**Background**

Rural 33 to 35 kV overhead lines feed small transformers and branches a long way from any switchgear. The utility needs a pole-mounted drop-out fuse cutout: a single-pole expulsion fuse that falls open when it blows, so a crew can see from the ground which one has operated. Three protect one branch.

**Goals**

- Rated 40.5 kV, 50 Hz and 100 A, breaking 12.5 kA, to IEC 60282-2; withstand 200 kV impulse and 95 kV power frequency.
- Opens by itself after a fault, with no outside supply.
- At least 320 mm of air to earth and across the open fuse.
- At least 1,100 mm of creepage from live metal to earth.
- Opened and closed from the ground by hook stick, off load, with no more than 200 N.

**Constraints**

- Takes standard 100 A type K button-head links: 19 mm head, 10 mm arc tube, 5 mm bare tail. Steady pull on the link stays under 44 N.
- Fits existing pole brackets. These have either four M10 bolts, in rows 98 mm apart and 480, 565 or 650 mm apart along the row, or two M12 bolts 670 mm apart on the centre line. The brackets lean 15 to 20 degrees, so that an opened fuse swings clear of the pole.
- Line leads end in two-hole lugs for M8 at 27 mm pitch.
- The stick's hook needs a 24 mm opening.
- No longer than 850 mm along the pole when closed, because of the crossarm below.
- Under 13 kg, since one lineman hoists it.
- Outdoors in rain, sun and dust, with parts at -30 to +70 °C.
- 3,000 a year, at a factory cost of about 130 euros without the link.
- The maker is a small line-hardware shop. It can pay for simple tools, but none that needs tens of thousands of pieces to pay back. Assembly is by hand.

# The design

## What the line and the crew ask

Three demands pull against each other. The contacts must press hard enough for 100 A, the crew may pull only 200 N, and the link may carry only 44 N while it holds the fuse shut. I set the upper contact spring at 110 N and work from there.

The load cases are:
- the steady 110 N along the tube
- 200 N at the stick's ring
- the blow when the opened holder stops
- the recoil of a 12.5 kA shot

## Main choices

| Choice | Taken | Alternative, and why it loses |
|---|---|---|
| Support | Two posts on a base, 762 mm overall | One insulator held at its middle needs full creepage on each half. At 2.53 mm of creepage per mm of height, that is 2 × 435 + 40 mm of band = 910 mm, over the 850 limit |
| Post | Silicone on a glass-epoxy rod | Porcelain with an 80 mm core, 450 tall, weighs 5.4 kg before its sheds; two use 11 of the 13 kg |
| Upper contact | Copper leaf with a coil spring behind it | The 1.2 mm leaf alone would bend at 110 × 67 / 8.2 = 900 MPa, beyond the copper |
| Release | Link holds a small catch, and the catch holds the toggle | Link holding the toggle directly would carry about 79 N (worked below) |
| Guide and hood | Bent steel sheet | Castings need two more dies; the cost aim rules them out |

## Posts that spread under the contact force

Each post is 450 mm high, with a 32 mm rod. The contact force acts up to 590 mm above the base. With E = 40 GPa, the free rod alone lets each head move 110 × (531³ − 189³) / (3 × 40,000 × 51,500) = 2.5 mm. Fittings, terminals and base add to this; I estimate 8 mm for both heads together.

That movement matters because the posts follow the holder as it lets go. A 25 mm rod would move 2.7 times as far and could keep the cap trapped. The base therefore has slots for the post bolts, and a jig sets the unloaded heads 8 mm closer.

The nine sheds are all 120 mm across, at 42.6 mm pitch.

## Making the fuse let go

The tube hangs on a toggle, whose trunnions sit in the hinge bracket. The toggle pin lies 8 mm off the line of the contact force, which gives 110 × 8 = 0.9 Nm towards folding. Two lower contacts press about 78 N each on eccentric lobes, 6.2 mm off centre, and add 2 × 78 × 6.2 = 1.0 Nm.

The tail runs 24 mm from the toggle pin, so holding 1.9 Nm directly would take 79 N. Instead the tail holds down a flipper, which hooks on a tooth of the lower ferrule. I estimate 28 to 38 N in the link.

When the element melts, a torsion spring turns the flipper off its tooth and the toggle folds 50 degrees. The distance from cap to trunnions shrinks from 511 to 494 mm, and the cap drops out of the leaf's V trough.

## Current past the springs

The leaf is 34 × 1.2 mm and bolts straight to its terminal, so the coil spring carries hardly any current. Its density is 100 / 41 = 2.4 A/mm². The lower contacts are 15 × 1 mm each, 3.3 A/mm² together, with stainless strips behind them for force. Contact faces are silvered and the terminals tinned.

## Falling, hanging and closing again

A falling holder must not bend the lower terminal, whose neck is 30 × 8 mm (section modulus 320 mm³). A metal stop would give an estimated 90 Nm, or 280 MPa, enough to bend copper. Two bought rubber bumpers bring this to an estimated 35 Nm, or 110 MPa.

The trunnions are 16 mm across with flats at 12.5 mm. They pass the bracket's 13.5 mm slots only near 152 degrees from closed, so the crew can lift the holder out there and it stays captive elsewhere.

On closing, a fork in the guide gathers the 34 mm collar from 14 mm to either side. A rubber buffer cushions the cap, and the fork's floor ends overtravel at 2 mm. The guide's hooks also carry two spare M8 bolts.

## Gas out of the bottom

The tube is 25 mm outside, wound on a vulcanised fibre liner with a 13 mm bore. The liner gives gas when a large fault bursts the link's arc tube. The cap is solid, so the gas leaves only through the lower mouth.

## Pieces at 3,000 a year

| Pieces | Material | Process and what it asks |
|---|---|---|
| Base, hood, guide | Steel S235, hot-dip galvanised | Laser and brake; one thickness per piece |
| Terminals | Copper ETP, 40 × 8 | Cut, bent on an 8 mm radius, drilled, tinned |
| Leaf, lower contacts | CuCr1Zr, silvered | Laser, slide forming |
| Backup springs | Stainless 301 | Laser, slide forming with preload bent in |
| Flipper, stop strip | Stainless 304 | Laser, slide forming |
| Post fittings | Steel C45, galvanised | Forged, turned, crimped; parallel barrel |
| Core rods | Pultruded GRP | Sawn square |
| Housings | Silicone HTV | Injected round rod and fittings; one mould serves both posts |
| Buffer | EPDM | Injected |
| Hinge bracket | Bronze CuAl10 | Investment cast; takes recoil and current |
| Ferrules, toggle | Brass CC754S | Investment cast, then bored, threaded or reamed |
| Cap | Brass C360 | Turned from hexagon bar |
| Guide pin, pivot pins | Stainless 304 | Turned |
| Contact and flipper springs | Stainless 301 | Coiled |
| Fuse tube | Glass cloth and epoxy | Wound on the liner, ends turned |
| Rating plate | Aluminium | Laser cut |

Bought: link, liner, bumpers, rivets, spring pins, clips, washers and all threaded fasteners.

## Putting it together

1. Crimp the fittings on the rods and mould the housings.
2. Bolt the posts to the base and the terminals to the posts; tighten the foot bolts in the jig.
3. Peen the guide pin in the leaf, add spring, hood and clip, and bolt this to the upper terminal with the guide and buffer.
4. Rivet the lower contacts in the bracket, screw in the bumpers, and bolt it on.
5. Wind the tube, bond and pin the ferrules, and pin on the toggle with its flipper.
6. Thread the link, tighten the cap, draw the tail over the flipper and clamp it.
7. Hang the holder and close it.

## Verdicts

The changes asked for under length, brackets and 12.5 kA are still to be drawn into the model that follows, and all of them hold up its release.

- **Creepage 1,100 mm: met only as drawn,** about 1,108 mm or 27.4 mm/kV. With every second shed 103 mm across it would be about 1,040 mm, 5% short; making those four 120 mm too adds 4 × 2 × 8.5 = 68 mm. A tenth shed at the same pitch would also do, but the posts would grow 43 mm and spread further, which costs release margin. Moulding tolerance can use up the 8 mm to spare, so the first housings must be measured, and the mould's sheds cut wider if they fall short; each mm of diameter adds 9 mm over the nine. Even sheds may cost some withstand in rain, which the 95 kV test must cover.
- **Air 320 mm: met.** 438 mm between the flanges of a post, 366 mm between the ferrules, and with the fuse open about 410 mm from the guide to the nut on the lower terminal.
- **Length 850 mm: missed at full lean.** It is 762 along the base, but along the pole, from the base's upper end to the lower pad's tip, it takes 741 × cos 15° + 488 × sin 15° = 842 mm at 15 degrees and 863 at 20. The lower terminal's pad and studs must move at least 15 mm towards the post. The opened holder hangs about 440 mm lower, but about 500 mm or more out from the base. **Mass 13 kg: met,** 11.4.
- **Brackets: met for the hole patterns.** Twelve 32 × 11 slots and two 28 × 14 slots cover every pattern. The two M12 bolts pull on the base's raised web, though, 26 mm clear of the bracket. Each needs a 26 mm spacer to keep the 4 mm sheet from bending, which isn't in the model yet.
- **Lugs: met,** M8 at 27 mm.
- **Hook opening 24 mm: met,** ring 31, lifting eye 26.
- **Link sizes: met,** 13 mm bore, and the head clamped by the cap.
- **Link pull under 44 N: to be tested,** estimated at 28 to 38.
- **Stick force 200 N: to be tested,** estimated at 105 to 175.
- **Opens by itself: to be tested.** The cap should come free after about 15 of the 17 mm, which is a thin margin.
- **100 A: to be tested.** The link's 16 mm² tail runs at 6.3 A/mm², and its 2.2 mm silver element at 26.
- **12.5 kA: missed.** The current peak pushes each contact off with about as much force as its spring gives. The bracket's hooks yield at an estimated 2.3 kN of recoil, and the 6 mm toggle pin is highly stressed there too. Springs 14% stronger could already take the stick to its 200 N (1.14 × 175), so the leaf and the lower contacts must instead touch at more points, as the push at each falls with the square of its current. How many points that takes, and how to shape them, is still to be worked out. A shot could also throw the holder off the pole, so the recoil must first be measured on a clamped holder, and hooks and pin then made strong enough to stay below yield, which may cost mass. The breaking test can only follow all this.
- **200 kV and 95 kV: to be tested.**
- **Weather, -30 to +70 °C: to be tested.** Silicone, EPDM, galvanised and stainless parts serve it.
- **130 euros: not costed.** One housing mould, bent sheet at the upper contact and standard bought parts serve it.
- **3,000 a year with simple tools: not costed.** Laser cutting avoids blanking tools, but the wax dies, rubber moulds, and forging and forming tools must each pay back at this volume.

design.py (build123d, millimetres) builds the pieces and their assembly, and ends with product, the parts list, where each made piece names the folder of its shop programs. Its other words: bodies: what moves as one, the first standing still; joins: how the copies of a body hold; joints: a tree, each at 0 in the pose drawn; after: joints that move first; holds_by: the pair that keeps a setting, or hand, or load; stops: copies that meet at the end of a range; followers: pushed along until they touch; springs: their two ends; cables: drawn only; order: each copy with the way it comes from, and how far; show: about six seconds of the product at work; stands: false if it is held, hung or bolted down; mounted: what a wall, door or bench holds; comes_out: pulls right out; flexes: a piece that bends as the hinge; in_place: wound, tied or threaded where it sits; yearly: how many are made in a year; spec: the ratings, loads, sizes and flows of such a product; turn: leaves its place by turning; tools: tool points with their payload; harnesses: wires and cables with their ends, holds and runs, cut to length. Part 1 of 2:

FILE: design.py
"""40.5 kV, 100 A two-post drop-out fuse cutout, closed and lying on its base.

In service the ring end is uppermost and the base leans 15 to 20 degrees, so the holder falls outward.
"""
from math import acos, asin, atan2, cos, degrees, hypot, radians, sin, sqrt, tan

from build123d import *


UP = (Align.CENTER, Align.CENTER, Align.MIN)
DOWN = (Align.CENTER, Align.CENTER, Align.MAX)
SIDES = (-1, 1)


def polar(r, angle, start=(0, 0)):
    return (start[0] + r * cos(radians(angle)), start[1] + r * sin(radians(angle)))


def turned(point, angle):
    """A point of a frame that is turned by angle."""
    return polar(point[1], angle + 90, polar(point[0], angle))


def bearing(point):
    return degrees(atan2(point[1], point[0]))


# Fasteners
M8_HOLE = 9
WASHER_T = 1.6
LOCK_T = 2
RIVET_PLAY, PIVOT_PLAY = 0.1, 0.1
PIN_CLIP, STEM_CLIP = (4, 9, 0.7), (9, 18.5, 1.1)  # DIN 6799: groove, outside, thickness
CLIP_PLAY, PIN_FLOAT, PIN_END = 0.05, 0.2, 1.5

# Base
BASE_L, BASE_H, BASE_T = 720, 30, 4
BASE_TOP_W, BASE_W = 62, 120
END_SLOT, END_SLOT_X = (28, 14), 336
FOOT_SLOT, FOOT_SLOT_X, FOOT_SLOT_Y = (32, 11), (241, 283, 325), 49
PLATE = (76, 44, 0.5)
# The contact force spreads the posts' heads by 8. So the posts are bolted down unloaded, in a jig that holds their risers
# in line and 8 closer than they work; here they stand straight under their heads' working places
POST_SETTING = 6
FOOT_WASHER = (8.4, 24, 2)

# Posts
POST_X, POST_H = 280, 450
POST_BOLTS = (-15, 15)
ROD_D = 32
FLANGE_D, FLANGE_T, FLANGE_R = 52, 6, 1.5
FITTING_L, FOOT_FITTING_L, FITTING_FLOOR, BARREL_D = 49, 59, 17, 43
FITTING_THREAD, FITTING_DRILLED, SOCKET_LEAD, MOUTH_R, ROOT_R = 12, 14, 1, 2, 1.2
SHEATH_D, CUFF_D, SEAM_Z, SEAM_R = 39, 48, 434, 0.4
SHEDS, SHED_D, SHED_FIRST, SHED_PITCH = 9, 120, 56.5, 42.6
SHED_RIM, SHED_ROOT = 2.6, 5
POST_TOP = BASE_H + POST_H

# Terminals of half-hard bar, from the middle of the post's top
BAR_W, BAR_T, BAR_R = 40, 8, 8
PAD_END, PAD_STUDS, STUD_L = -101, (-54, -81), 30
RISER_X = 30
UPPER_RISER_H, LOWER_RISER_H = 73, 52
NECK_W, NECK_Z = 30, 27

# Upper contact, from the riser's outer face on the tube's axis
AXIS_Z = 620  # the tube lies level with the base
HEAD_X = -POST_X + RISER_X
HEAD_BOLTS = (-99, -79)
HEAD_FOOT = -109
HOOD_W, HOOD_DEPTH, HOOD_T, HOOD_Z = 48, 13, 2, (-115, 16)
LEAF_W, LEAF_T, LEAF_R = 34, 1.2, 1.5
LEAF_ROOT, LEAF_TIP = -52, (9, 52)
TROUGH_X, TROUGH_HALF, FLANK_L, FLANK_ANGLE = 18.5, 3.3, 7.3, 45
SPRING_D, SPRING_WIRE, SPRING_COILS, SPRING_FREE = 21, 2.2, 3, 27.3  # 110 N, which is 78 N on each flank
STEM_D, SPRING_SEAT_T, SPIGOT_D, PEENED, LEAF_FOLLOW = 12, 1.2, 3, (5, 0.6), 3
SPRING_L = TROUGH_X - SPRING_SEAT_T
LEAF_TRAVEL = (-round(degrees(atan2(LEAF_FOLLOW, STEM_CLIP[1] / 2 - LEAF_ROOT)), 1), 4.2)  # degrees about its root
GUIDE_W, GUIDE_T = 40, 4
KNEE_Z, SHELF_X, SHELF_Z, FORK_X, HOOK_Z, HOOK_END = -65, 34, -52, 66, 26, 40
FORK_W, FORK_GAP, HOOK_W, HOOK_GAP = 62, 37, 100, 62  # widths
OVERTRAVEL = 2  # of the holder, until its collar meets the fork's floor
HOOK_BOLT = (49, 41)  # spare bolts, which hold nothing here
SHELF_TOP = SHELF_Z + GUIDE_T / 2
BUFFER_X, BUFFER_W, BUFFER_TOP, BUFFER_STUD_X = (37, 53), 46, 13, 46
SADDLE_PLAY, WINDOW, WINDOW_Z = 0.5, (24, 22), -44
STRIP_W, STRIP_T, STRIP_TOP = 14, 1.5, -18

# Fuse holder, from the upper ferrule's end face
TUBE_D, GLUE = 25, 0.1  # glue line
BORE_D, LINER_D = 13, 17
CAP_D, CAP_L, DOME_R, DOME_H, CAP_EDGE = 26.5, 32.5, 10, 5.5, 1
CAP_FLOOR, CAP_FLATS, CAP_HEX_X = 11.5, 27, 18  # the hexagon takes a 27 spanner
THREAD_D, THREAD_PITCH, THREAD_L, RELIEF_L = 22, 1.5, 19, 3
CAP_RELIEF_D, NECK_RELIEF_D = 22.6, 19.6
CAP_GROOVE_X, CAP_GROOVE_W, CAP_GROOVE_D = 7.5, 1.5, 25.3
FERRULE_D, FERRULE_L, SOCKET_X = 30, 78, 34
COLLAR_D, COLLAR_X = 34, (30, 44)
RING_AT, RING_D, RING_BORE, RING_T = (43, 51), 39, 31, 7
CROSS_PIN_D, CROSS_PIN_L, CROSS_PIN_DROP, UPPER_PIN_X = 3, 24, 12, 62
BUTTON_D, BUTTON_T, SHANK_D, SHANK_L = 19, 2, 7.9, 22  # IEC 60282-2 button link
ELEMENT_D, ELEMENT_Z, STRAIN_D, STRAIN_Z = 2.2, 1.1, 1, -1.4
ELEMENT_GAP, CRIMP_L = 25, 6
SLEEVE_D, SLEEVE_L, TAIL_D = 7, 24, 5
SLEEVE_X = SHANK_L + ELEMENT_GAP
AMPS, TAIL_MM2, TAIL_L = 100, 16, 488  # the tail's length from sleeve to clamp, as it is drawn up and trimmed
ARC_TUBE_D, ARC_TUBE_BORE, ARC_TUBE_L, ARC_TUBE_X = 10, 8, 130, 8
CAP_X = HEAD_X + TROUGH_X - TROUGH_HALF * tan(radians(FLANK_ANGLE)) + DOME_R * (1 / cos(radians(FLANK_ANGLE)) - 1)
HOLDER_X = CAP_X + CAP_FLOOR + BUTTON_T

# Hinge, from the trunnions' axis
HINGE_X, HINGE_Z = 279, 586
FOLD, FLIP = 50, 75
FLIP_DRAW, FOLD_DRAW = 25, 53  # how far the tail of a melted link is drawn by the flipper, and with the toggle folded too
HANG = 152  # the holder carried by its lifting eye, where the base leans 17 degrees; left to itself it hangs at 157
SWING = 163  # here the toggle's strikers meet the bumpers, which stop a falling holder within 27 degrees more
TUBE_Z = AXIS_Z - HINGE_Z
MOUTH_X, LOWER_X = -7, (-52, -14)
TUBE_L = HINGE_X + MOUTH_X - HOLDER_X - SOCKET_X
PIVOT, PIN_D, LUG_R, LUG_W, LUG_GAP, ROOF = (-32, 10), 6, 7, 24, 12.6, 7
PAD_Z = TUBE_Z - FERRULE_D / 2
TOOTH_Z, TOOTH_TIP, TOOTH_T, TOOTH_W, CATCH = 14, -3.5, 4, 17.5, 3
TRUNNION_D, TRUNNION_FLATS, TRUNNION_PLAY = 16, 12.5, 0.5
BRACKET_W, BRACKET_GAP, HOOK_R = 88, 70, 16.5  # widths
HOOK_TIP, HOOK_TIP_T, THROAT_X = (-19, 11.5), 3.5, -7  # the hooks' tips turn outward and gather the trunnions
FLARE, FLARE_X = 5.5, -4  # their inner faces gather the toggle sideways
TRUNNION_L = BRACKET_W + 2 * TRUNNION_PLAY
TOGGLE_W, ARM_W, FLIPPER_GAP, GAP_R = 28, 12, 19, 7.5
EYE_AT, EYE_D, EYE_WALL = (-27, -14), 26, 3.5  # lifting eye for the hook stick, its bore
HEEL_R, ARM_TOP = 9, (-23, 9)
# The silvered, greased contact lobes are eccentrics that stand past dead centre: the lower contacts help the toggle
# to fold, and stay on the lobes for 27 degrees, nearly as long as the upper contact presses
HUB_R, LOBE_R, LOBE_THROW, LOBE_LEAD, LOBE_CHAMFER, CONTACT_ANGLE = 10, 10.5, 7, 62, 2, -60
LOBE_REACH = LOBE_THROW * cos(radians(LOBE_LEAD)) + LOBE_R
BUMPER_D, BUMPER_TOP_D, BUMPER_H, BUMPER_EDGE, BUMPER_PLATE, BUMPER_STUD_L = 15, 12.6, 15, 0.9, (13, 1.5), 13
STOP_ANGLE, STOP_R, STOP_SPAN, STOP_T = -24, 19, (13, 26.5), 6.5  # a lug on each hook carries a bumper
STRIKER_R, STRIKER_W, STRIKER_HEEL = 26, 66, (-16, -6)
STRIKER_ANGLE = SWING + STOP_ANGLE + bearing((STOP_R - BUMPER_TOP_D / 2 + BUMPER_EDGE, BUMPER_H / 2))
CLAMP_ANGLE, CLAMP_FACE, CLAMP_OFFSET = -55, 14, -12
CLAMP_EDGE_R = 6  # the tail runs onto the clamp's face over this round
TAIL_STUD_L, STUD_IN, STUD_THREAD, STUD_DRILLED = 25, 9.5, 10, 13  # the nut stays on while a new tail is laid under it
TAIL_FLAT, TAIL_TURN_R, TAIL_WRAP, TAIL_LEAD = 3.5, 6, 270, 7
TAIL_CONICAL = (6.4, 14, 1.5)  # DIN 6796: bore, outside, thickness
LEDGE = (-GAP_R, 5)  # the flipper spring's fixed leg bears here
FLIPPER_W, FLIPPER_T, FLIPPER_ANGLE, FLIPPER_H = 18, 1.5, -35, 28
FLIPPER_TIP, FLIPPER_HEEL, EAR_R, RIM_H = -24, 12, 6.5, 4
TONGUE_R, TONGUE_LEG = 2.5 * TAIL_D, 2  # the web's ends curve down between the ears as a saddle for the tail
TIP_TONGUE, HEEL_TONGUE = (-16, 40, 5.5), (-10, -75, 9.5)  # root, angle, width
COIL_WIRE, COIL_R, COIL_PITCH, COIL_TURNS, COIL_PRELOAD = 1.6, 5.5, 1.7, 7, 110
WALL_X, TANG_X = (-34, -26), -22
WALL_TOP, NOTCH_Z, RIB_Z, TAPER_Z, WELL_Z, TANG_Z, TANG_W = -29, -41, -44, -47, -59, -74, 38
CHEEK_HOLE, CHEEK_HOLE_D = (-22, -19), 8
HINGE_BOLT_Z = -63
CONTACT_W, CONTACT_Y, CONTACT_T, BACKUP_T, BACKUP_R, CONTACT_TIP = 15, 27, 1, 1.2, 5, -2.5
CONTACT_RIVETS, CONTACT_RIVET_D, CONTACT_FOOT, CONTACT_CHAMFER = (-46, -54), 4, -58.5, 6
CONTACT_PRELOAD, BACKUP_PRELOAD = 3.5, 8.5  # degrees, for 78 N on each lobe and 3.2 of follow
SEAT_X, SEAT_Z = POST_X - RISER_X - HINGE_X, POST_TOP + LOWER_RISER_H - HINGE_Z
EAR_HEEL = turned((FLIPPER_HEEL, FLIPPER_H - RIM_H), FLIPPER_ANGLE)
EAR_ANGLE = bearing(EAR_HEEL) + degrees(asin(EAR_R / hypot(*EAR_HEEL)))


def side_plane(origin, angle, y=0):
    """A plane across the product whose normal points at angle in the side view."""
    return Plane((origin[0], y, origin[1]), x_dir=(0, 1, 0), z_dir=(cos(radians(angle)), 0, sin(radians(angle))))


# The tail stud stands to one side, so the tail runs straight down the middle and the flipper's ears pass it
CLAMP = side_plane(turned((CLAMP_FACE, CLAMP_OFFSET), CLAMP_ANGLE), CLAMP_ANGLE, -TAIL_TURN_R)
WEB = side_plane((0, 0), FLIPPER_ANGLE)
STOP = side_plane(turned((STOP_R, -BUMPER_H / 2), STOP_ANGLE), STOP_ANGLE + 90)


# Bent strips: the plane of the section, its centre line, thickness and inside radius
def terminal_strip(height):
    x, z = RISER_X + BAR_T / 2, BAR_T / 2
    return Plane.XZ, [(PAD_END, z), (x, z), (x, height)], BAR_T, BAR_R


def lower_strip(behind, t, r):
    """A strip that lies so far behind the lower contact's face."""
    x, reach = WALL_X[1] + behind + t / 2, LOBE_REACH + behind + t / 2
    knee = (reach - x * cos(radians(CONTACT_ANGLE))) / sin(radians(CONTACT_ANGLE))
    return Plane.XZ, [(x, CONTACT_FOOT), (x, knee), turned((reach, CONTACT_TIP), CONTACT_ANGLE)], t, r


def edges_in(part, axis, position):
    """The edges that lie wholly in the plane square to axis at position, or in its mirror image."""
    return part.edges().filter_by(lambda e: all(abs(abs((e @ u).dot(axis.direction)) - abs(position)) < 1e-4 for u in (0, 0.4, 1)))


def mirrored(half):
    return half + [(-x, y) for x, y in reversed(half)]


HAT_Y, HOOD_Y, EAR_Y = (BASE_TOP_W - BASE_T) / 2, (HOOD_W - HOOD_T) / 2, (FLIPPER_W - FLIPPER_T) / 2
HOOD_BACK = -LEAF_T - HOOD_T
FLOOR = (TROUGH_X - LEAF_T / 2, TROUGH_HALF + LEAF_T / 2 * tan(radians(FLANK_ANGLE / 2)))
CREST = polar(FLANK_L, 90 - FLANK_ANGLE, FLOOR)
GUIDE_X, STRIP_X, STRIP_Z = BAR_T + GUIDE_T / 2, BUFFER_X[1] + STRIP_T / 2, WINDOW_Z + STRIP_T / 2
BASE_STRIP = Plane.YZ, mirrored([(-BASE_W / 2, BASE_T / 2), (-HAT_Y, BASE_T / 2), (-HAT_Y, BASE_H - BASE_T / 2)]), BASE_T, BASE_T
HOOD_STRIP = Plane.YX, mirrored([(-HOOD_Y, HOOD_BACK + HOOD_DEPTH), (-HOOD_Y, HOOD_BACK + HOOD_T / 2)]), HOOD_T, HOOD_T
LEAF_STRIP = Plane.XZ, [(-LEAF_T / 2, HEAD_FOOT), (-LEAF_T / 2, LEAF_ROOT), (CREST[0], -CREST[1]), (FLOOR[0], -FLOOR[1]),
                        FLOOR, CREST, LEAF_TIP], LEAF_T, LEAF_R
GUIDE_STRIP = Plane.XZ, [(GUIDE_X, HEAD_FOOT), (GUIDE_X, KNEE_Z), (SHELF_X, SHELF_Z), (FORK_X, SHELF_Z),
                         (FORK_X, HOOK_Z), (HOOK_END, HOOK_Z)], GUIDE_T, GUIDE_T
STOP_STRIP = Plane.XZ, [(BUFFER_X[0] + 2, STRIP_Z), (STRIP_X, STRIP_Z), (STRIP_X, STRIP_TOP)], STRIP_T, STRIP_T
FLIPPER_STRIP = WEB, mirrored([(-EAR_Y, -EAR_R - 1), (-EAR_Y, FLIPPER_H - FLIPPER_T / 2)]), FLIPPER_T, FLIPPER_T
CONTACT_STRIP = lower_strip(0, CONTACT_T, BACKUP_R + BACKUP_T)
BACKUP_STRIP = lower_strip(CONTACT_T, BACKUP_T, BACKUP_R)


def bent(strip, width):
    plane, path, t, r = strip
    with BuildPart() as blank:
        with BuildLine(plane):
            middle = FilletPolyline(*path, radius=r + t / 2)
        with BuildSketch(Plane(plane.from_local_coords(path[0]), plane.z_dir, plane.from_local_coords(path[1]) - plane.from_local_coords(path[0]))):
            Rectangle(width, t)
        sweep()
    return blank.part


def make_base():
    with BuildPart() as base:
        add(bent(BASE_STRIP, BASE_L))
        with BuildSketch():
            with Locations([(s * END_SLOT_X, 0) for s in SIDES]):
                RectangleRounded(*END_SLOT, 2)
            with Locations([(s * x, k * FOOT_SLOT_Y) for x in FOOT_SLOT_X for s in SIDES for k in SIDES]):
                SlotOverall(*FOOT_SLOT)
            with Locations([(s * (POST_X - POST_SETTING / 2) + x, 0) for x in POST_BOLTS for s in SIDES]):
                SlotCenterToCenter(POST_SETTING, M8_HOLE)
        extrude(amount=BASE_H, mode=Mode.SUBTRACT)
    return base.part


def make_rating_plate():
    with BuildPart() as plate:
        with BuildSketch():
            RectangleRounded(*PLATE[:2], 2)
        extrude(amount=PLATE[2])
    return plate.part


def make_core_rod():
    with BuildPart() as rod:
        Cylinder(ROD_D / 2, POST_H - 2 * FITTING_FLOOR, align=UP)
    return rod.part


def fitting_body(length, barrel=BARREL_D, socket=ROD_D):
    with BuildPart() as body:
        Cylinder(FLANGE_D / 2, FLANGE_T, align=UP)
        fillet(body.edges().sort_by(Axis.Z)[-1], FLANGE_R)
        Cylinder(barrel / 2, length, align=UP)
        fillet(body.edges().sort_by(Axis.Z)[-1], MOUTH_R)
        fillet(edges_in(body, Axis.Z, FLANGE_T).sort_by(SortBy.RADIUS)[0], ROOT_R)
        with Locations((0, 0, length)):
            CounterSinkHole(socket / 2, socket / 2 + SOCKET_LEAD, length - FITTING_FLOOR, 90)
    return body.part


def tapped(body):
    with BuildPart() as fitting:
        add(body)
        with Locations([(x, 0) for x in POST_BOLTS]):
            Cylinder(4, FITTING_THREAD, align=UP, mode=Mode.SUBTRACT)  # M8
            Cylinder(3.4, FITTING_DRILLED, align=UP, mode=Mode.SUBTRACT)
    return fitting.part


def make_end_fitting():
    return tapped(fitting_body(FITTING_L))


def make_foot_fitting():
    return tapped(fitting_body(FOOT_FITTING_L))


POST_HEAD = Location((0, 0, POST_H), (180, 0, 0))


def make_housing():
    with BuildPart() as housing:
        with BuildSketch(Plane.XZ) as section:
            outline = [(0, FLANGE_T), (CUFF_D / 2, FLANGE_T)]
            for i in range(SHEDS):
                z, rim = SHED_FIRST + i * SHED_PITCH, SHED_D / 2
                below, above = (CUFF_D if i == 0 else SHEATH_D) / 2, (CUFF_D if i == SHEDS - 1 else SHEATH_D) / 2
                outline += [(below, z), (rim, z), (rim, z + SHED_RIM), (above, z + SHED_ROOT)]
            Polygon(*outline, (CUFF_D / 2, POST_H - FLANGE_T), (0, POST_H - FLANGE_T), align=None)
            fillet([v for v in section.vertices() if v.X > CUFF_D], 1.2)
            fillet([v for v in section.vertices() if 0 < v.X < FLANGE_D / 2 and FITTING_L < v.Y < POST_H - 2 * FLANGE_T], 2.5)
            with Locations((CUFF_D / 2, SEAM_Z)):
                Circle(SEAM_R)  # the mould's seam
        revolve(axis=Axis.Z)
        Cylinder(ROD_D / 2, POST_H, align=UP, mode=Mode.SUBTRACT)
        add([fitting_body(FOOT_FITTING_L), POST_HEAD * fitting_body(FITTING_L)], mode=Mode.SUBTRACT)
    return housing.part


def terminal_bar(height, neck):
    with BuildPart() as bar:
        add(bent(terminal_strip(height), BAR_W))
        chamfer(bar.edges().filter_by(Axis.Z).group_by(Axis.X)[0], 6)
        if neck:
            with BuildSketch(Plane.YZ):
                with Locations([(s * BAR_W / 2, NECK_Z) for s in SIDES]):
                    RectangleRounded(BAR_W - NECK_W, height, 4, align=(Align.CENTER, Align.MIN))
            extrude(amount=2 * RISER_X, mode=Mode.SUBTRACT)
    return bar.part


UPPER_HOLES = [AXIS_Z + z - POST_TOP for z in HEAD_BOLTS]
LOWER_HOLES = [HINGE_Z + HINGE_BOLT_Z - POST_TOP]


def terminal(height, neck, holes):
    """The pad takes two cable lugs on M8 studs."""
    with BuildPart() as bar:
        add(terminal_bar(height, neck))
        with Locations([(x, 0) for x in PAD_STUDS + POST_BOLTS]):
            Hole(M8_HOLE / 2)
        with Locations([side_plane((RISER_X, z), 0) for z in holes]):
            Hole(M8_HOLE / 2)
    return bar.part


def make_upper_terminal():
    return terminal(UPPER_RISER_H, False, UPPER_HOLES)


def make_lower_terminal():
    return terminal(LOWER_RISER_H, True, LOWER_HOLES)


HEAD_HOLES = [side_plane((0, z), 0) for z in HEAD_BOLTS]


def make_hood():
    with BuildPart() as hood:
        with Locations((0, 0, sum(HOOD_Z) / 2)):
            add(bent(HOOD_STRIP, HOOD_Z[1] - HOOD_Z[0]))
        fillet(hood.edges().filter_by(Axis.Y).group_by(Axis.X)[-1].filter_by_position(Axis.Z, 0, HOOD_Z[1] + 1), 7)
        with Locations(HEAD_HOLES):
            Hole(M8_HOLE / 2)
        with Locations(Plane.YZ):
            Hole(STEM_D / 2 + 1)
    return hood.part


def leaf_blank():
    with BuildPart() as leaf:
        add(bent(LEAF_STRIP, LEAF_W))
        fillet([e for e in leaf.edges() if abs(e.length - LEAF_T) < 0.01 and e.center().Z > LEAF_TIP[1] - 1], 8)
        with Locations(HEAD_HOLES):
            Hole(M8_HOLE / 2)
    return leaf.part


def make_contact_leaf():
    with BuildPart() as leaf:
        add(leaf_blank())
        with Locations(Plane.YZ):
            Hole((SPIGOT_D + RIVET_PLAY) / 2)
    return leaf.part


def make_contact_spring():
    with BuildPart() as spring:
        Cylinder(SPRING_D / 2, SPRING_L, align=UP)
        Hole(SPRING_D / 2 - SPRING_WIRE)
    return spring.part


def clip_groove(d, clip):
    """What is turned off a shaft of diameter d for a clip that stands on z = 0."""
    return make_washer(clip[0], d, clip[2] + CLIP_PLAY)


STEM_CLIP_AT = TROUGH_X + HOOD_T + LEAF_FOLLOW
STEM_L = STEM_CLIP_AT + STEM_CLIP[2] + CLIP_PLAY + PIN_END


def guide_pin_stem():
    with BuildPart() as pin:
        Cylinder(SPRING_D / 2, SPRING_SEAT_T, align=DOWN)
        Cylinder(STEM_D / 2, STEM_L, align=DOWN)
        with Locations(Location((0, 0, -STEM_CLIP_AT), (180, 0, 0))):
            add(clip_groove(STEM_D, STEM_CLIP), mode=Mode.SUBTRACT)
    return pin.part


def make_guide_pin():
    with BuildPart() as pin:
        add(guide_pin_stem())
        Cylinder(SPIGOT_D / 2, LEAF_T, align=UP)
        with Locations((0, 0, LEAF_T)):
            Cylinder(PEENED[0] / 2, PEENED[1], align=UP)
    return pin.part


def guide_blank():
    with BuildPart() as guide:
        add(bent(GUIDE_STRIP, HOOK_W))
        with BuildSketch(Plane.XY):  # narrow foot, shelf widening to the fork
            for s in SIDES:
                Polygon((0, s * GUIDE_W / 2), (SHELF_X + 3, s * GUIDE_W / 2), (FORK_X - 8, s * FORK_W / 2), (FORK_X + 5, s * FORK_W / 2),
                        (FORK_X + 5, s * HOOK_W), (0, s * HOOK_W), align=None)
        extrude(amount=HEAD_FOOT, mode=Mode.SUBTRACT)
        with BuildSketch(Plane.YZ.offset(HOOK_END)) as fork:  # the flared fork centres the holder
            Polygon(*mirrored([(HOOK_GAP / 2, HOOK_Z + 5), (HOOK_GAP / 2, HOOK_Z - 6), (FORK_GAP / 2, 0),
                               (FORK_GAP / 2, -COLLAR_D / 2 - OVERTRAVEL)]), align=None)
            fillet(fork.vertices().group_by(Axis.Y)[0], 16)
            for s in SIDES:
                Polygon((s * FORK_W / 2, 0), (s * HOOK_W / 2, HOOK_Z - 6), (s * HOOK_W / 2, 0), align=None)
        extrude(amount=FORK_X, mode=Mode.SUBTRACT)
        fillet(guide.edges().filter_by(Axis.X).group_by(Axis.Z)[0], 5)
        fillet(guide.edges().filter_by(Axis.Z).filter_by_position(Axis.X, HOOK_END - 1, HOOK_END + 1), 4)
        with Locations((BUFFER_STUD_X, 0, SHELF_Z)):
            Hole(2.75, GUIDE_T)
    return guide.part


def make_guide():
    with BuildPart() as guide:
        add(guide_blank())
        with Locations(HEAD_HOLES):
            Hole(M8_HOLE / 2)
        with Locations([(HOOK_BOLT[0], s * HOOK_BOLT[1], HOOK_Z) for s in SIDES]):
            Hole(M8_HOLE / 2, GUIDE_T)
    return guide.part


def make_stop_strip():
    with BuildPart() as strip:
        add(bent(STOP_STRIP, STRIP_W))
        fillet(strip.edges().filter_by(Axis.X).group_by(Axis.Z)[-1], 3)
        with Locations((BUFFER_STUD_X, 0, STRIP_Z)):
            Hole(2.5)  # for a clinch stud M5
    return strip.part


def make_buffer():
    seat = CAP_FLATS / sqrt(3) + SADDLE_PLAY  # takes the cap's hexagon at any angle
    with BuildPart() as buffer:
        with BuildSketch(Plane.YZ.offset(BUFFER_X[0])) as saddle:
            Polygon(*mirrored([(GUIDE_W / 2, SHELF_TOP), (BUFFER_W / 2, -CAP_D), (BUFFER_W / 2, BUFFER_TOP)]), align=None)
            with Locations((0, SADDLE_PLAY)):
                Circle(seat, mode=Mode.SUBTRACT)
            Polygon(*mirrored([(seat, SADDLE_PLAY), (seat + 3, BUFFER_TOP)]), align=None, mode=Mode.SUBTRACT)
            fillet(saddle.vertices().group_by(Axis.Y)[-1], 1.5)
            with Locations((0, WINDOW_Z)):  # the stop strip's foot clamps the window's floor
                RectangleRounded(*WINDOW, 4, align=(Align.CENTER, Align.MIN), mode=Mode.SUBTRACT)
        extrude(amount=BUFFER_X[1] - BUFFER_X[0])
        with Locations((BUFFER_STUD_X, 0, WINDOW_Z)):
            Cylinder(2.75, WINDOW_Z - SHELF_TOP, align=DOWN, mode=Mode.SUBTRACT)
    return buffer.part


def rod(d, start, end, z=0):
    """A round along the holder's axis."""
    with BuildPart() as part:
        with Locations(side_plane((start, z), 0)):
            Cylinder(d / 2, end - start, align=UP)
    return part.part


def make_cap():
    with BuildPart() as cap:
        add(rod(CAP_D, DOME_H, CAP_HEX_X))
        fillet(cap.edges().sort_by(Axis.X)[0], CAP_EDGE)
        with BuildPart() as dome:
            with Locations(side_plane((DOME_R, 0), 0)):
                Sphere(DOME_R)
            split(bisect_by=side_plane((DOME_H, 0), 180))
        with Locations(side_plane((CAP_HEX_X, 0), 0)):
            add(hexagon(CAP_FLATS, CAP_L - CAP_HEX_X))
        with Locations(side_plane((CAP_GROOVE_X, 0), 0)):
            add(make_washer(CAP_GROOVE_D, CAP_D, CAP_GROOVE_W), mode=Mode.SUBTRACT)
        add(rod(THREAD_D, CAP_FLOOR, CAP_L), mode=Mode.SUBTRACT)
        add(rod(CAP_RELIEF_D, CAP_FLOOR, CAP_FLOOR + RELIEF_L), mode=Mode.SUBTRACT)
    return cap.part


SHOULDER_X = THREAD_L + RELIEF_L


def upper_ferrule_body():
    with BuildPart() as body:
        add(rod(COLLAR_D, *COLLAR_X))
        fillet(body.edges().filter_by(GeomType.CIRCLE), 1.5)
        add(rod(FERRULE_D, SHOULDER_X, FERRULE_L))
        with BuildPart() as ring:
            with BuildSketch(Plane.XZ):
                with Locations(RING_AT):
                    Circle(RING_D / 2)
                    Circle(RING_BORE / 2, mode=Mode.SUBTRACT)
            extrude(amount=RING_T / 2, both=True)
            fillet(ring.edges().filter_by(GeomType.CIRCLE), 1.5)
        with BuildSketch(Plane.XZ):  # web under the ring
            Polygon((COLLAR_X[0] + 2, 0), (COLLAR_X[1] - 2, 0), (COLLAR_X[1] - 2, COLLAR_D / 2), polar(RING_D / 2 - 2, -62, RING_AT),
                    polar(RING_D / 2 - 2, -125, RING_AT), align=None)
            with Locations(RING_AT):
                Circle(RING_D / 2 - 2, mode=Mode.SUBTRACT)
        extrude(amount=RING_T / 2 - 1, both=True)
        with BuildSketch(Plane.XZ):  # boss of the cross pin
            with Locations((UPPER_PIN_X, 1.5 - CROSS_PIN_DROP)):
                SlotOverall(14, 8, rotation=90)
        extrude(amount=FERRULE_D / 2 + 0.5, both=True)
    return body.part


def make_upper_ferrule():
    with BuildPart() as ferrule:
        add(rod(THREAD_D, 0, THREAD_L))
        chamfer(ferrule.edges().sort_by(Axis.X)[0], 1)
        add(rod(NECK_RELIEF_D, THREAD_L, SHOULDER_X))
        add(upper_ferrule_body())
        add(rod(BORE_D, 0, SOCKET_X), mode=Mode.SUBTRACT)
        add(rod(TUBE_D, SOCKET_X, FERRULE_L), mode=Mode.SUBTRACT)
        with Locations(Plane.XZ):
            with Locations((UPPER_PIN_X, -CROSS_PIN_DROP)):
                Hole(CROSS_PIN_D / 2)
    return ferrule.part


UPPER_BOND, LOWER_BOND = FERRULE_L - SOCKET_X, MOUTH_X - LOWER_X[0]
TUBE_NOTCHES = (UPPER_PIN_X - SOCKET_X, TUBE_L - MOUTH_X + PIVOT[0])
NOTCH_D = CROSS_PIN_D + 0.2


def make_fuse_tube():
    with BuildPart() as tube:
        add(rod(TUBE_D - 2 * GLUE, 0, TUBE_L))
        add(rod(TUBE_D, UPPER_BOND, TUBE_L - LOWER_BOND))
        add(rod(LINER_D, 0, TUBE_L), mode=Mode.SUBTRACT)
        with Locations(Plane.XZ):
            with Locations([(x, -CROSS_PIN_DROP) for x in TUBE_NOTCHES]):
                Hole(NOTCH_D / 2)  # seats of the cross pins
    return tube.part


def lower_ferrule_body():
    with BuildPart() as body:
        add(rod(FERRULE_D, *LOWER_X, TUBE_Z))
        fillet(body.edges().sort_by(Axis.X)[0], 1.2)
        with BuildSketch(Plane.XZ) as lugs:  # pivot lugs and the pad that stops the toggle
            Polygon((PIVOT[0] - LUG_R, TUBE_Z), (PIVOT[0] - LUG_R, PIVOT[1]), (PIVOT[0] + LUG_R, PIVOT[1]), (PIVOT[0] + LUG_R, PAD_Z),
                    (LOWER_X[1], PAD_Z), (LOWER_X[1], TUBE_Z), align=None)
            with Locations(PIVOT):
                Circle(LUG_R)
        extrude(amount=LUG_W / 2, both=True)
        with Locations((PIVOT[0], 0, PIVOT[1] + ROOF)):
            Box(2 * LUG_R, LUG_GAP, 3 * LUG_R, align=DOWN, mode=Mode.SUBTRACT)
        with BuildSketch(Plane.XZ):  # catch tooth
            Polygon((LOWER_X[1] - TOOTH_T, PAD_Z), (LOWER_X[1] - TOOTH_T, TOOTH_Z - TOOTH_T), (TOOTH_TIP, TOOTH_Z - TOOTH_T),
                    (TOOTH_TIP, TOOTH_Z), (LOWER_X[1], TOOTH_Z), (LOWER_X[1], PAD_Z), align=None)
        extrude(amount=TOOTH_W / 2, both=True)
        fillet(edges_in(body, Axis.X, PIVOT[0] - LUG_R).filter_by(GeomType.CIRCLE), 1)
        fillet(edges_in(body, Axis.Z, PAD_Z).filter_by(Axis.Y).filter_by_position(Axis.X, PIVOT[0], LOWER_X[1] - 1), 1)
        fillet(edges_in(body, Axis.Z, PIVOT[1] + ROOF).filter_by(Axis.X), 0.5)
    return body.part


def make_lower_ferrule():
    with BuildPart() as ferrule:
        add(lower_ferrule_body())
        add(rod(TUBE_D, *LOWER_X, TUBE_Z), mode=Mode.SUBTRACT)
        with Locations(Plane.XZ):
            with Locations(PIVOT):
                Hole((PIN_D + PIVOT_PLAY) / 2)
            with Locations((PIVOT[0], TUBE_Z - CROSS_PIN_DROP)):
                Hole(CROSS_PIN_D / 2)
    return ferrule.part


def toggle_gap():
    """The room of the flipper, whose floor ends in the anvil."""
    anvil = polar(EAR_R, EAR_ANGLE - FLIP - 90)
    with BuildPart() as gap:
        with BuildSketch(Plane.XZ):
            Polygon((ARM_TOP[0], 30), ARM_TOP, LEDGE, (-GAP_R, 0), anvil, polar(24, EAR_ANGLE - FLIP, anvil), (18, 30), align=None)
            Circle(GAP_R)
        extrude(amount=FLIPPER_GAP / 2, both=True)
        fillet(edges_in(gap, Axis.Y, FLIPPER_GAP / 2), 0.5)
    return gap.part


def toggle_body():
    heel = polar(HEEL_R, 180 + FOLD - degrees(asin(ROOF / HEEL_R)), PIVOT)
    with BuildPart() as body:
        with BuildSketch(Plane.XZ):  # arm, heel and lifting eye
            Polygon(heel, polar(EYE_D / 2 + EYE_WALL, 175, EYE_AT), (-10, -10), LEDGE, ARM_TOP,
                    polar(ROOF - 1, 40, PIVOT), polar(ROOF - 1, 130, PIVOT), align=None)
            with Locations(PIVOT):
                Circle(ROOF - 1)
            with Locations(EYE_AT):
                Circle(EYE_D / 2 + EYE_WALL)
        extrude(amount=ARM_W / 2, both=True)
        with BuildSketch(Plane.XZ) as horns:  # stop horns, hub and the face of the tail clamp
            Polygon((LOWER_X[1] - 1.5, PAD_Z), (-22, PAD_Z), (-22, -4), turned((CLAMP_FACE, CLAMP_OFFSET - 9), CLAMP_ANGLE),
                    turned((CLAMP_FACE, 0), CLAMP_ANGLE), (-3, 4), align=None)
            fillet(horns.vertices().group_by(Axis.Y)[-1], 1)
            fillet(horns.vertices().sort_by(Axis.X)[-1], CLAMP_EDGE_R)
            Circle(HUB_R)
        extrude(amount=TOGGLE_W / 2, both=True)
        with BuildPart() as lobes:
            with Locations(Plane.XZ):
                with Locations(polar(LOBE_THROW, CONTACT_ANGLE - LOBE_LEAD)):
                    Cylinder(LOBE_R, BRACKET_GAP - 2 * TRUNNION_PLAY)
            chamfer(lobes.edges().filter_by(GeomType.CIRCLE), LOBE_CHAMFER)
        with BuildPart() as strikers:
            with BuildSketch(Plane.XZ) as striker:
                Polygon((0, 0), polar(STRIKER_R, STRIKER_ANGLE), (-STRIKER_R, 1), STRIKER_HEEL, (0, STRIKER_HEEL[1]), align=None)
                fillet(striker.vertices().filter_by(lambda v: v.X < STRIKER_HEEL[0]), 1.5)
            extrude(amount=STRIKER_W / 2, both=True)
            fillet(edges_in(strikers, Axis.Y, STRIKER_W / 2), 1)
        with BuildPart() as trunnions:  # the flats pass the bracket's slots only while the holder hangs down
            with BuildSketch(Plane.XZ):
                Circle(TRUNNION_D / 2)
                Rectangle(2 * TRUNNION_D, TRUNNION_FLATS, rotation=HANG, mode=Mode.INTERSECT)
            extrude(amount=TRUNNION_L / 2, both=True)
            fillet(edges_in(trunnions, Axis.Y, TRUNNION_L / 2), 0.6)
        add(toggle_gap(), mode=Mode.SUBTRACT)
        with Locations(Plane.XZ):
            with Locations(EYE_AT):
                Hole(EYE_D / 2)
    return body.part


def make_toggle():
    with BuildPart() as toggle:
        add(toggle_body())
        with Locations(Plane.XZ):
            with Locations((0, 0), PIVOT):
                Hole((PIN_D + PIVOT_PLAY) / 2)
        with Locations(CLAMP):
            Hole(3, STUD_THREAD)  # M6
            Hole(2.5, STUD_DRILLED)
    return toggle.part


def pivot_pin(grip):
    """A clip on each end holds it, so nothing squeezes the pivot."""
    ends = [Rot(turn, 0, 0) * Pos(0, 0, grip / 2 + PIN_FLOAT) for turn in (0, 180)]
    with BuildPart() as pin:
        Cylinder(PIN_D / 2, grip + 2 * (PIN_FLOAT + PIN_CLIP[2] + CLIP_PLAY + PIN_END))
        chamfer(pin.edges().filter_by(GeomType.CIRCLE), 0.3)
        with Locations(ends):
            add(clip_groove(PIN_D, PIN_CLIP), mode=Mode.SUBTRACT)
    return pin.part


def make_toggle_pin():
    return pivot_pin(LUG_W)


def make_flipper_pin():
    return pivot_pin(TRUNNION_L)


def flipper_channel():
    nose, throat, root, low = TOOTH_TIP - CATCH, TOOTH_TIP + 1.5, HEEL_TONGUE[0], FLIPPER_H - RIM_H
    tip_root, _, tip_width = TIP_TONGUE
    with BuildPart() as channel:
        add(bent(FLIPPER_STRIP, 4 * FLIPPER_H))
        with BuildSketch(Plane.XZ):  # ears, whose noses catch on the ferrule's tooth nearly over the pin, which spares the link
            Polygon(*[turned(p, FLIPPER_ANGLE) for p in [(root, low), (root, FLIPPER_H), (FLIPPER_TIP, FLIPPER_H), (FLIPPER_TIP, low)]],
                    (TOOTH_TIP, PAD_Z + 3), (nose, TOOTH_Z + 3), (nose, TOOTH_Z), (throat, TOOTH_Z), (throat, 0),
                    polar(EAR_R, EAR_ANGLE - 90), EAR_HEEL, align=None)
            Circle(EAR_R)
            Circle(PIN_D / 2 + 0.15, mode=Mode.SUBTRACT)
            with Locations(turned((root + FLIPPER_T / 2, low), FLIPPER_ANGLE)):
                Circle(FLIPPER_T / 2, mode=Mode.SUBTRACT)  # bend relief
        extrude(amount=FLIPPER_W, both=True, mode=Mode.INTERSECT)
        # The tip tongue's slot keeps the tail in the middle of the tube's mouth
        with BuildSketch(side_plane(turned((tip_root, FLIPPER_H), FLIPPER_ANGLE), FLIPPER_ANGLE + 90)):
            Rectangle(tip_width + 2 * FLIPPER_T, tip_root - FLIPPER_TIP, align=(Align.CENTER, Align.MIN))
            with Locations([(s * (tip_width + FLIPPER_T) / 2, 0) for s in SIDES]):
                Circle(FLIPPER_T / 2)
        extrude(amount=-FLIPPER_T, mode=Mode.SUBTRACT)
    return channel.part


def flipper_rim():
    """The upper edge of an ear, which keeps the tail on the heel's tongue."""
    with BuildSketch() as rim:
        with Locations((FLIPPER_HEEL, FLIPPER_H)):
            Rectangle(FLIPPER_HEEL - HEEL_TONGUE[0] - FLIPPER_T, RIM_H, align=Align.MAX)
        fillet(rim.vertices().group_by(Axis.Y)[-1], FLIPPER_T)
    return rim.sketch


def tongue_centre(root):
    return turned((root, FLIPPER_H - TONGUE_R), FLIPPER_ANGLE)


def make_flipper():
    with BuildPart() as flipper:
        add(flipper_channel())
        with BuildSketch(*[Plane.XZ.offset(s * EAR_Y) for s in SIDES]):
            add(flipper_rim(), rotation=FLIPPER_ANGLE)
        extrude(amount=FLIPPER_T / 2, both=True)
        for root, angle, width in (TIP_TONGUE, HEEL_TONGUE):
            with BuildLine(Plane.XZ):
                arc = CenterArc(tongue_centre(root), TONGUE_R - FLIPPER_T / 2, FLIPPER_ANGLE + 90, angle)
                Line(arc @ 1, arc @ 1 + (arc % 1) * TONGUE_LEG)
            with BuildSketch(WEB.offset(root)):
                with Locations((0, FLIPPER_H - FLIPPER_T / 2)):
                    Rectangle(width, FLIPPER_T)
            sweep()
    return flipper.part


# The flipper spring runs from the toggle's ledge round the axle to the underside of the flipper's tip
COIL_TIP = turned((FLIPPER_TIP + 3, FLIPPER_H - FLIPPER_T - 0.65), FLIPPER_ANGLE)
COIL_START = bearing(LEDGE) + degrees(acos((COIL_R + COIL_WIRE / 2) / hypot(*LEDGE)))
COIL_END = bearing(COIL_TIP) - degrees(acos(COIL_R / hypot(*COIL_TIP)))
COIL_ANGLE = 360 * COIL_TURNS + (COIL_END - COIL_START) % 360
COIL_LEGS = (9, sqrt(hypot(*COIL_TIP) ** 2 - COIL_R ** 2))


def coil_line():
    length = COIL_PITCH * COIL_ANGLE / 360
    with BuildLine() as line:
        coil = Helix(COIL_PITCH, length, COIL_R, center=(0, 0, -length / 2))
        Line(coil @ 0 - Vector(0, COIL_LEGS[0]), coil @ 0)
        Line(coil @ 1, coil @ 1 + Vector(polar(COIL_LEGS[1], COIL_ANGLE + 90)))
    return Rot(90, 0, 0) * Rot(0, 0, COIL_START) * line.wire()


def make_flipper_spring():
    line = coil_line()
    with BuildPart() as spring:
        with BuildSketch(line ^ 0):
            Circle(COIL_WIRE / 2)
        sweep(path=line)
    return spring.part


STOP_LUG = [turned((r, -BUMPER_H / 2 - below), STOP_ANGLE)
            for r, below in ((STOP_SPAN[0], STOP_T), (STOP_SPAN[1], STOP_T), (STOP_SPAN[1], 0), (STOP_SPAN[0], 0))]


def hook_flare():
    """The room that the tapered tips of the hooks leave."""
    tip = (WALL_X[0], BRACKET_GAP / 2 + FLARE * (FLARE_X - WALL_X[0]) / (FLARE_X - HOOK_TIP[0]))
    with BuildPart() as flare:
        with BuildSketch():
            Polygon((FLARE_X, -BRACKET_GAP / 2), (FLARE_X, BRACKET_GAP / 2), tip, (tip[0], -tip[1]), align=None)
        extrude(amount=2 * HOOK_R)
    return flare.part


def bracket_body():
    slot = TRUNNION_FLATS / 2 + TRUNNION_PLAY
    with BuildPart() as body:
        with BuildSketch(Plane.XZ) as cheek:
            Circle(HOOK_R)
            Polygon((WALL_X[0], TANG_Z), (TANG_X, TANG_Z), (TANG_X, -41), (-15, -37), (2, -21), *STOP_LUG[1:], polar(HOOK_R, 95),
                    (HOOK_TIP[0], HOOK_TIP[1] + HOOK_TIP_T), (HOOK_TIP[0], -9), (WALL_X[0], -9), align=None)
            Polygon((0, slot), (THROAT_X, slot), HOOK_TIP, (HOOK_TIP[0], -9), (-12, -slot), (0, -slot), align=None, mode=Mode.SUBTRACT)
            Circle((TRUNNION_D + TRUNNION_PLAY) / 2, mode=Mode.SUBTRACT)
            fillet(cheek.vertices().filter_by_position(Axis.Y, 0, HOOK_R + 1).group_by(Axis.X)[0], 1.5)
            with Locations(CHEEK_HOLE):
                Circle(CHEEK_HOLE_D / 2, mode=Mode.SUBTRACT)
        extrude(amount=BRACKET_W / 2, both=True)
        with BuildSketch(Plane.YZ):  # the foot tapers, and the back wall is notched to let the holder in
            Polygon(*mirrored([(TANG_W / 2, TANG_Z), (BRACKET_W / 2, TAPER_Z), (BRACKET_W / 2, HOOK_R)]), align=None)
            Polygon(*mirrored([(TANG_W / 2, NOTCH_Z), (TANG_W / 2, WALL_TOP), (BRACKET_GAP / 2, WALL_TOP), (BRACKET_GAP / 2, HOOK_R)]),
                    align=None, mode=Mode.SUBTRACT)
        extrude(amount=WALL_X[0], both=True, mode=Mode.INTERSECT)
        with BuildSketch(Plane.YZ.offset(WALL_X[1])) as wells:  # wells of the lower contacts
            Polygon(*mirrored([(NECK_W / 2, RIB_Z), (NECK_W / 2, WELL_Z), (BRACKET_GAP / 2, WELL_Z), (BRACKET_GAP / 2, 0)]), align=None)
            chamfer(wells.vertices().group_by(Axis.Y)[0], CONTACT_CHAMFER)
        extrude(amount=-2 * WALL_X[1], mode=Mode.SUBTRACT)
        with Locations((SEAT_X, 0, SEAT_Z)):  # the terminal's neck keys into this seat
            Box(BAR_T, NECK_W + 1, NECK_W, align=(Align.MAX, Align.CENTER, Align.MAX), mode=Mode.SUBTRACT)
        fillet(edges_in(body, Axis.X, WALL_X[1]).filter_by(lambda e: e.center().Z <= RIB_Z or abs(e.center().Y) > CONTACT_Y + 1), 0.8)
        fillet(edges_in(body, Axis.Y, BRACKET_W / 2).filter_by(lambda e: e.center().Z > TAPER_Z + 1), 1)
        add(hook_flare(), mode=Mode.SUBTRACT)
        for s in SIDES:
            with BuildSketch(Plane.XZ.offset(s * BRACKET_GAP / 2)):
                Polygon(*STOP_LUG, align=None)
            extrude(amount=-s * (BRACKET_GAP / 2 - CONTACT_Y + BUMPER_D / 2))
            with BuildSketch(STOP):  # the lug's outer corner is cut back
                with Locations((s * BRACKET_W / 2, STOP_R - STOP_SPAN[1])):
                    RegularPolygon((BRACKET_W - BRACKET_GAP) / 2, 4)
            extrude(amount=-2 * STOP_T, mode=Mode.SUBTRACT)
    return body.part


def make_hinge_bracket():
    with BuildPart() as bracket:
        add(bracket_body())
        with Locations(Plane.YZ):
            with Locations((0, HINGE_BOLT_Z)):
                Hole(M8_HOLE / 2)
            with Locations([(s * CONTACT_Y, z) for s in SIDES for z in CONTACT_RIVETS]):
                Hole((CONTACT_RIVET_D + RIVET_PLAY) / 2)
        with Locations(STOP):
            with Locations([(s * CONTACT_Y, 0) for s in SIDES]):
                Cylinder(2, BUMPER_STUD_L, align=DOWN, mode=Mode.SUBTRACT)  # M4
    return bracket.part


def lower_leaf(strip):
    with BuildPart() as leaf:
        add(bent(strip, CONTACT_W))
        chamfer(leaf.edges().filter_by(Axis.X).group_by(Axis.Z)[0], CONTACT_CHAMFER)
        with Locations([side_plane((WALL_X[1], z), 0) for z in CONTACT_RIVETS]):
            Hole((CONTACT_RIVET_D + RIVET_PLAY) / 2)
    return leaf.part


def make_lower_contact():
    return lower_leaf(CONTACT_STRIP)


def make_backup_spring():
    return lower_leaf(BACKUP_STRIP)


# Bought parts
def make_liner():
    with BuildPart() as liner:
        add(rod(LINER_D, 0, TUBE_L))
        add(rod(BORE_D, 0, TUBE_L), mode=Mode.SUBTRACT)
    return liner.part


LINK_WIRES = [(ELEMENT_D, ELEMENT_Z), (STRAIN_D, STRAIN_Z)]
WIRE_L = ELEMENT_GAP + 2 * CRIMP_L

def make_link_button():
    with BuildPart() as button:
        add(rod(BUTTON_D, -BUTTON_T, 0))
        add(rod(SHANK_D, 0, SHANK_L))
        chamfer(button.edges().sort_by(Axis.X)[-1], 0.3)
        for d, z in LINK_WIRES:
            add(rod(d, SHANK_L - CRIMP_L, SHANK_L, z), mode=Mode.SUBTRACT)
    return button.part


def make_link_sleeve():
    with BuildPart() as sleeve:
        add(rod(SLEEVE_D, 0, SLEEVE_L))  # one solid with the tail's end, which is crimped in it
        for d, z in LINK_WIRES:
            add(rod(d, 0, CRIMP_L, z), mode=Mode.SUBTRACT)
    return sleeve.part


def make_fuse_element():
    return rod(ELEMENT_D, 0, WIRE_L)


def make_strain_wire():
    return rod(STRAIN_D, 0, WIRE_L)


def make_arc_tube():
    with BuildPart() as tube:
        add(rod(ARC_TUBE_D, 0, ARC_TUBE_L))
        add(rod(ARC_TUBE_BORE, 0, ARC_TUBE_L), mode=Mode.SUBTRACT)
    return tube.part


def hexagon(flats, height):
    with BuildPart() as head:
        with BuildSketch():
            RegularPolygon(flats / 2, 6, major_radius=False)
        extrude(amount=height)
        with BuildPart(mode=Mode.INTERSECT) as corners:
            Cylinder(0.58 * flats, height, align=UP)
            chamfer(corners.edges().filter_by(GeomType.CIRCLE), 0.06 * flats)
    return head.part


def make_stud(d, length):
    with BuildPart() as stud:
        Cylinder(d / 2, length, align=DOWN)
        chamfer(stud.edges().sort_by(Axis.Z)[0], 0.6)
    return stud.part


def make_clinch_stud():
    with BuildPart() as stud:
        Cylinder(2.5, 20, align=UP)
        chamfer(stud.edges().sort_by(Axis.Z)[-1], 0.6)
    return stud.part


def make_tail_turn():
    """The end of the link's stranded tail, laid clockwise round the stud and pressed flat."""
    with BuildPart() as turn:
        with BuildSketch(Plane.XZ) as section:
            with Locations((TAIL_TURN_R, TAIL_FLAT / 2)):
                RectangleRounded(TAIL_D + 0.8, TAIL_FLAT, 1.2)
        revolve(axis=Axis.Z, revolution_arc=-TAIL_WRAP)
        extrude(section.sketch, -TAIL_LEAD)
    return turn.part


def make_bolt(length):
    with BuildPart() as bolt:
        add(hexagon(13, 5.3))
        add(make_stud(8, length))
    return bolt.part


def make_nut(d, flats, height):
    with BuildPart() as nut:
        add(hexagon(flats, height))
        Hole(d / 2)
    return nut.part


def make_lock_nut():
    with BuildPart() as nut:
        Cylinder(3.75, 6.2, align=UP)
        chamfer(nut.edges().sort_by(Axis.Z)[-1], 0.5)
        add(hexagon(8, 4.7))
        Hole(2.5)
    return nut.part


def make_dome_nut():
    with BuildPart() as nut:
        Cylinder(6.15, 16, align=UP)
        fillet(nut.edges().sort_by(Axis.Z)[-1], 6.1)
        add(hexagon(13, 6.4))
        Cylinder(4, 9.6, align=UP, mode=Mode.SUBTRACT)
    return nut.part


def make_bumper_stud():
    with BuildPart() as stud:
        Cylinder(BUMPER_PLATE[0] / 2, BUMPER_PLATE[1], align=UP)
        add(make_stud(4, BUMPER_STUD_L))
    return stud.part


def make_bumper():
    with BuildPart() as bumper:
        Cone(BUMPER_D / 2, BUMPER_TOP_D / 2, BUMPER_H, align=UP)
        fillet(bumper.edges().sort_by(Axis.Z)[-1], BUMPER_EDGE)
        add(make_bumper_stud(), mode=Mode.SUBTRACT)
    return bumper.part


def make_clip(groove, outside, t):
    with BuildPart() as clip:
        add(make_washer(groove, outside, t))
        Box(outside, 0.8 * groove, t, align=(Align.MIN, Align.CENTER, Align.MIN), mode=Mode.SUBTRACT)
    return clip.part


def make_washer(bore, outside, t):
    with BuildPart() as washer:
        Cylinder(outside / 2, t, align=UP)
        Hole(bore / 2)
    return washer.part


def make_lock_washer():
    with BuildPart() as washer:
        add(make_washer(8.2, 14.8, LOCK_T))
        with Locations(Location((7.4, 0, LOCK_T / 2), (30, 0, 0))):
            Box(7.4, 0.5, 4 * LOCK_T, mode=Mode.SUBTRACT)
    return washer.part


def make_rivet(d, grip):
    with BuildPart() as rivet:
        with BuildSketch(Plane.XZ):
            with BuildLine():
                shank = Polyline((0.875 * d, 0), (d / 2, 0), (d / 2, -grip), (0.875 * d, -grip))
                axis = Line((0, 0.6 * d), (0, -grip - 0.6 * d))
                TangentArc(axis @ 0, shank @ 0, tangent=(1, 0))
                TangentArc(axis @ 1, shank @ 1, tangent=(1, 0))
            make_face()
        revolve(axis=Axis.Z)
    return rivet.part


def make_cross_pin():
    with BuildPart() as pin:
        Cylinder(CROSS_PIN_D / 2, CROSS_PIN_L, align=DOWN)
        chamfer(pin.edges().filter_by(GeomType.CIRCLE), 0.3)
        Hole(CROSS_PIN_D / 2 - 0.6)
        Box(0.36, CROSS_PIN_D, CROSS_PIN_L, align=(Align.CENTER, Align.MAX, Align.MAX), mode=Mode.SUBTRACT)
    return pin.part


if __name__ == "__main__":
    posts = [Pos(s * POST_X, 0, BASE_H) for s in SIDES]
    pads = [Pos(-POST_X, 0, POST_TOP), Pos(POST_X, 0, POST_TOP) * Rot(0, 0, 180)]
    head, holder, hinge = Pos(HEAD_X, 0, AXIS_Z), Pos(HOLDER_X, 0, AXIS_Z), Pos(HINGE_X, 0, HINGE_Z)
    over, right, left, front = Rot(180, 0, 0), Rot(0, 90, 0), Rot(0, -90, 0), Rot(90, 0, 0)
    clamp = hinge * CLAMP.location
    # Seats of the bolted joints, each with its z pointing out of the work
    slots = [p * Pos(x, 0, -BASE_T) * over for p in posts for x in POST_BOLTS]
    feet = [p * Pos(0, 0, FOOT_WASHER[2]) for p in slots]
    tops = [p * Pos(x, 0, BAR_T) for p in pads for x in POST_BOLTS]
    risers = [head * Pos(HOOD_BACK, 0, z) * left for z in HEAD_BOLTS] + [hinge * Pos(TANG_X, 0, HINGE_BOLT_Z) * right]
    domes = [head * Pos(BAR_T + GUIDE_T, 0, z) * right for z in HEAD_BOLTS] + [hinge * Pos(SEAT_X - BAR_T, 0, HINGE_BOLT_Z) * left]
    studs = [p * Pos(x, 0, BAR_T) for p in pads for x in PAD_STUDS]
    hooks = [head * Pos(HOOK_BOLT[0], s * HOOK_BOLT[1], HOOK_Z + GUIDE_T / 2) for s in SIDES]
    stud_heads = [p * Pos(0, 0, -BAR_T) * over for p in studs]
    hook_heads = [p * Pos(0, 0, -GUIDE_T) * over for p in hooks]
    washed, locked = Pos(0, 0, WASHER_T), Pos(0, 0, LOCK_T)
    shelf = head * Pos(BUFFER_STUD_X, 0, SHELF_TOP - GUIDE_T) * over
    contact_grip = WALL_X[1] - WALL_X[0] + CONTACT_T + BACKUP_T
    stem = head * Pos(TROUGH_X - LEAF_T, 0, 0) * right
    pivots = [hinge * Pos(PIVOT[0], 0, PIVOT[1]) * front, hinge * front]
    pin_ends = [p * end * Pos(0, 0, grip / 2 + PIN_FLOAT) for p, grip in zip(pivots, (LUG_W, TRUNNION_L)) for end in (Location(), over)]
    stops = [hinge * STOP.location * Pos(s * CONTACT_Y, 0, 0) for s in SIDES]
    housing, core, fitting, foot_fitting = make_housing(), make_core_rod(), make_end_fitting(), make_foot_fitting()
    bolt = {length: make_bolt(length) for length in (16, 20, 25, STUD_L)}
    foot_washer, conical_washer = make_washer(*FOOT_WASHER), make_washer(8.4, 18, LOCK_T)  # pressed flat
    bumper, bumper_stud, pin_clip = make_bumper(), make_bumper_stud(), make_clip(*PIN_CLIP)
    nut, dome_nut, washer, lock_washer = make_nut(8, 13, 6.8), make_dome_nut(), make_washer(8.4, 16, WASHER_T), make_lock_washer()
    contact, backup, rivet, cross_pin = make_lower_contact(), make_backup_spring(), make_rivet(CONTACT_RIVET_D, contact_grip), make_cross_pin()

    assembly = Compound(children=[
        make_base(),  # Base-1
        Pos(0, 0, BASE_H) * make_rating_plate(),  # Rating plate-1
        *[p * Pos(0, 0, FITTING_FLOOR) * core for p in posts],  # Core rod
        *[p * foot_fitting for p in posts],  # Foot fitting
        *[p * POST_HEAD * fitting for p in posts],  # End fitting
        *[p * housing for p in posts],  # Housing
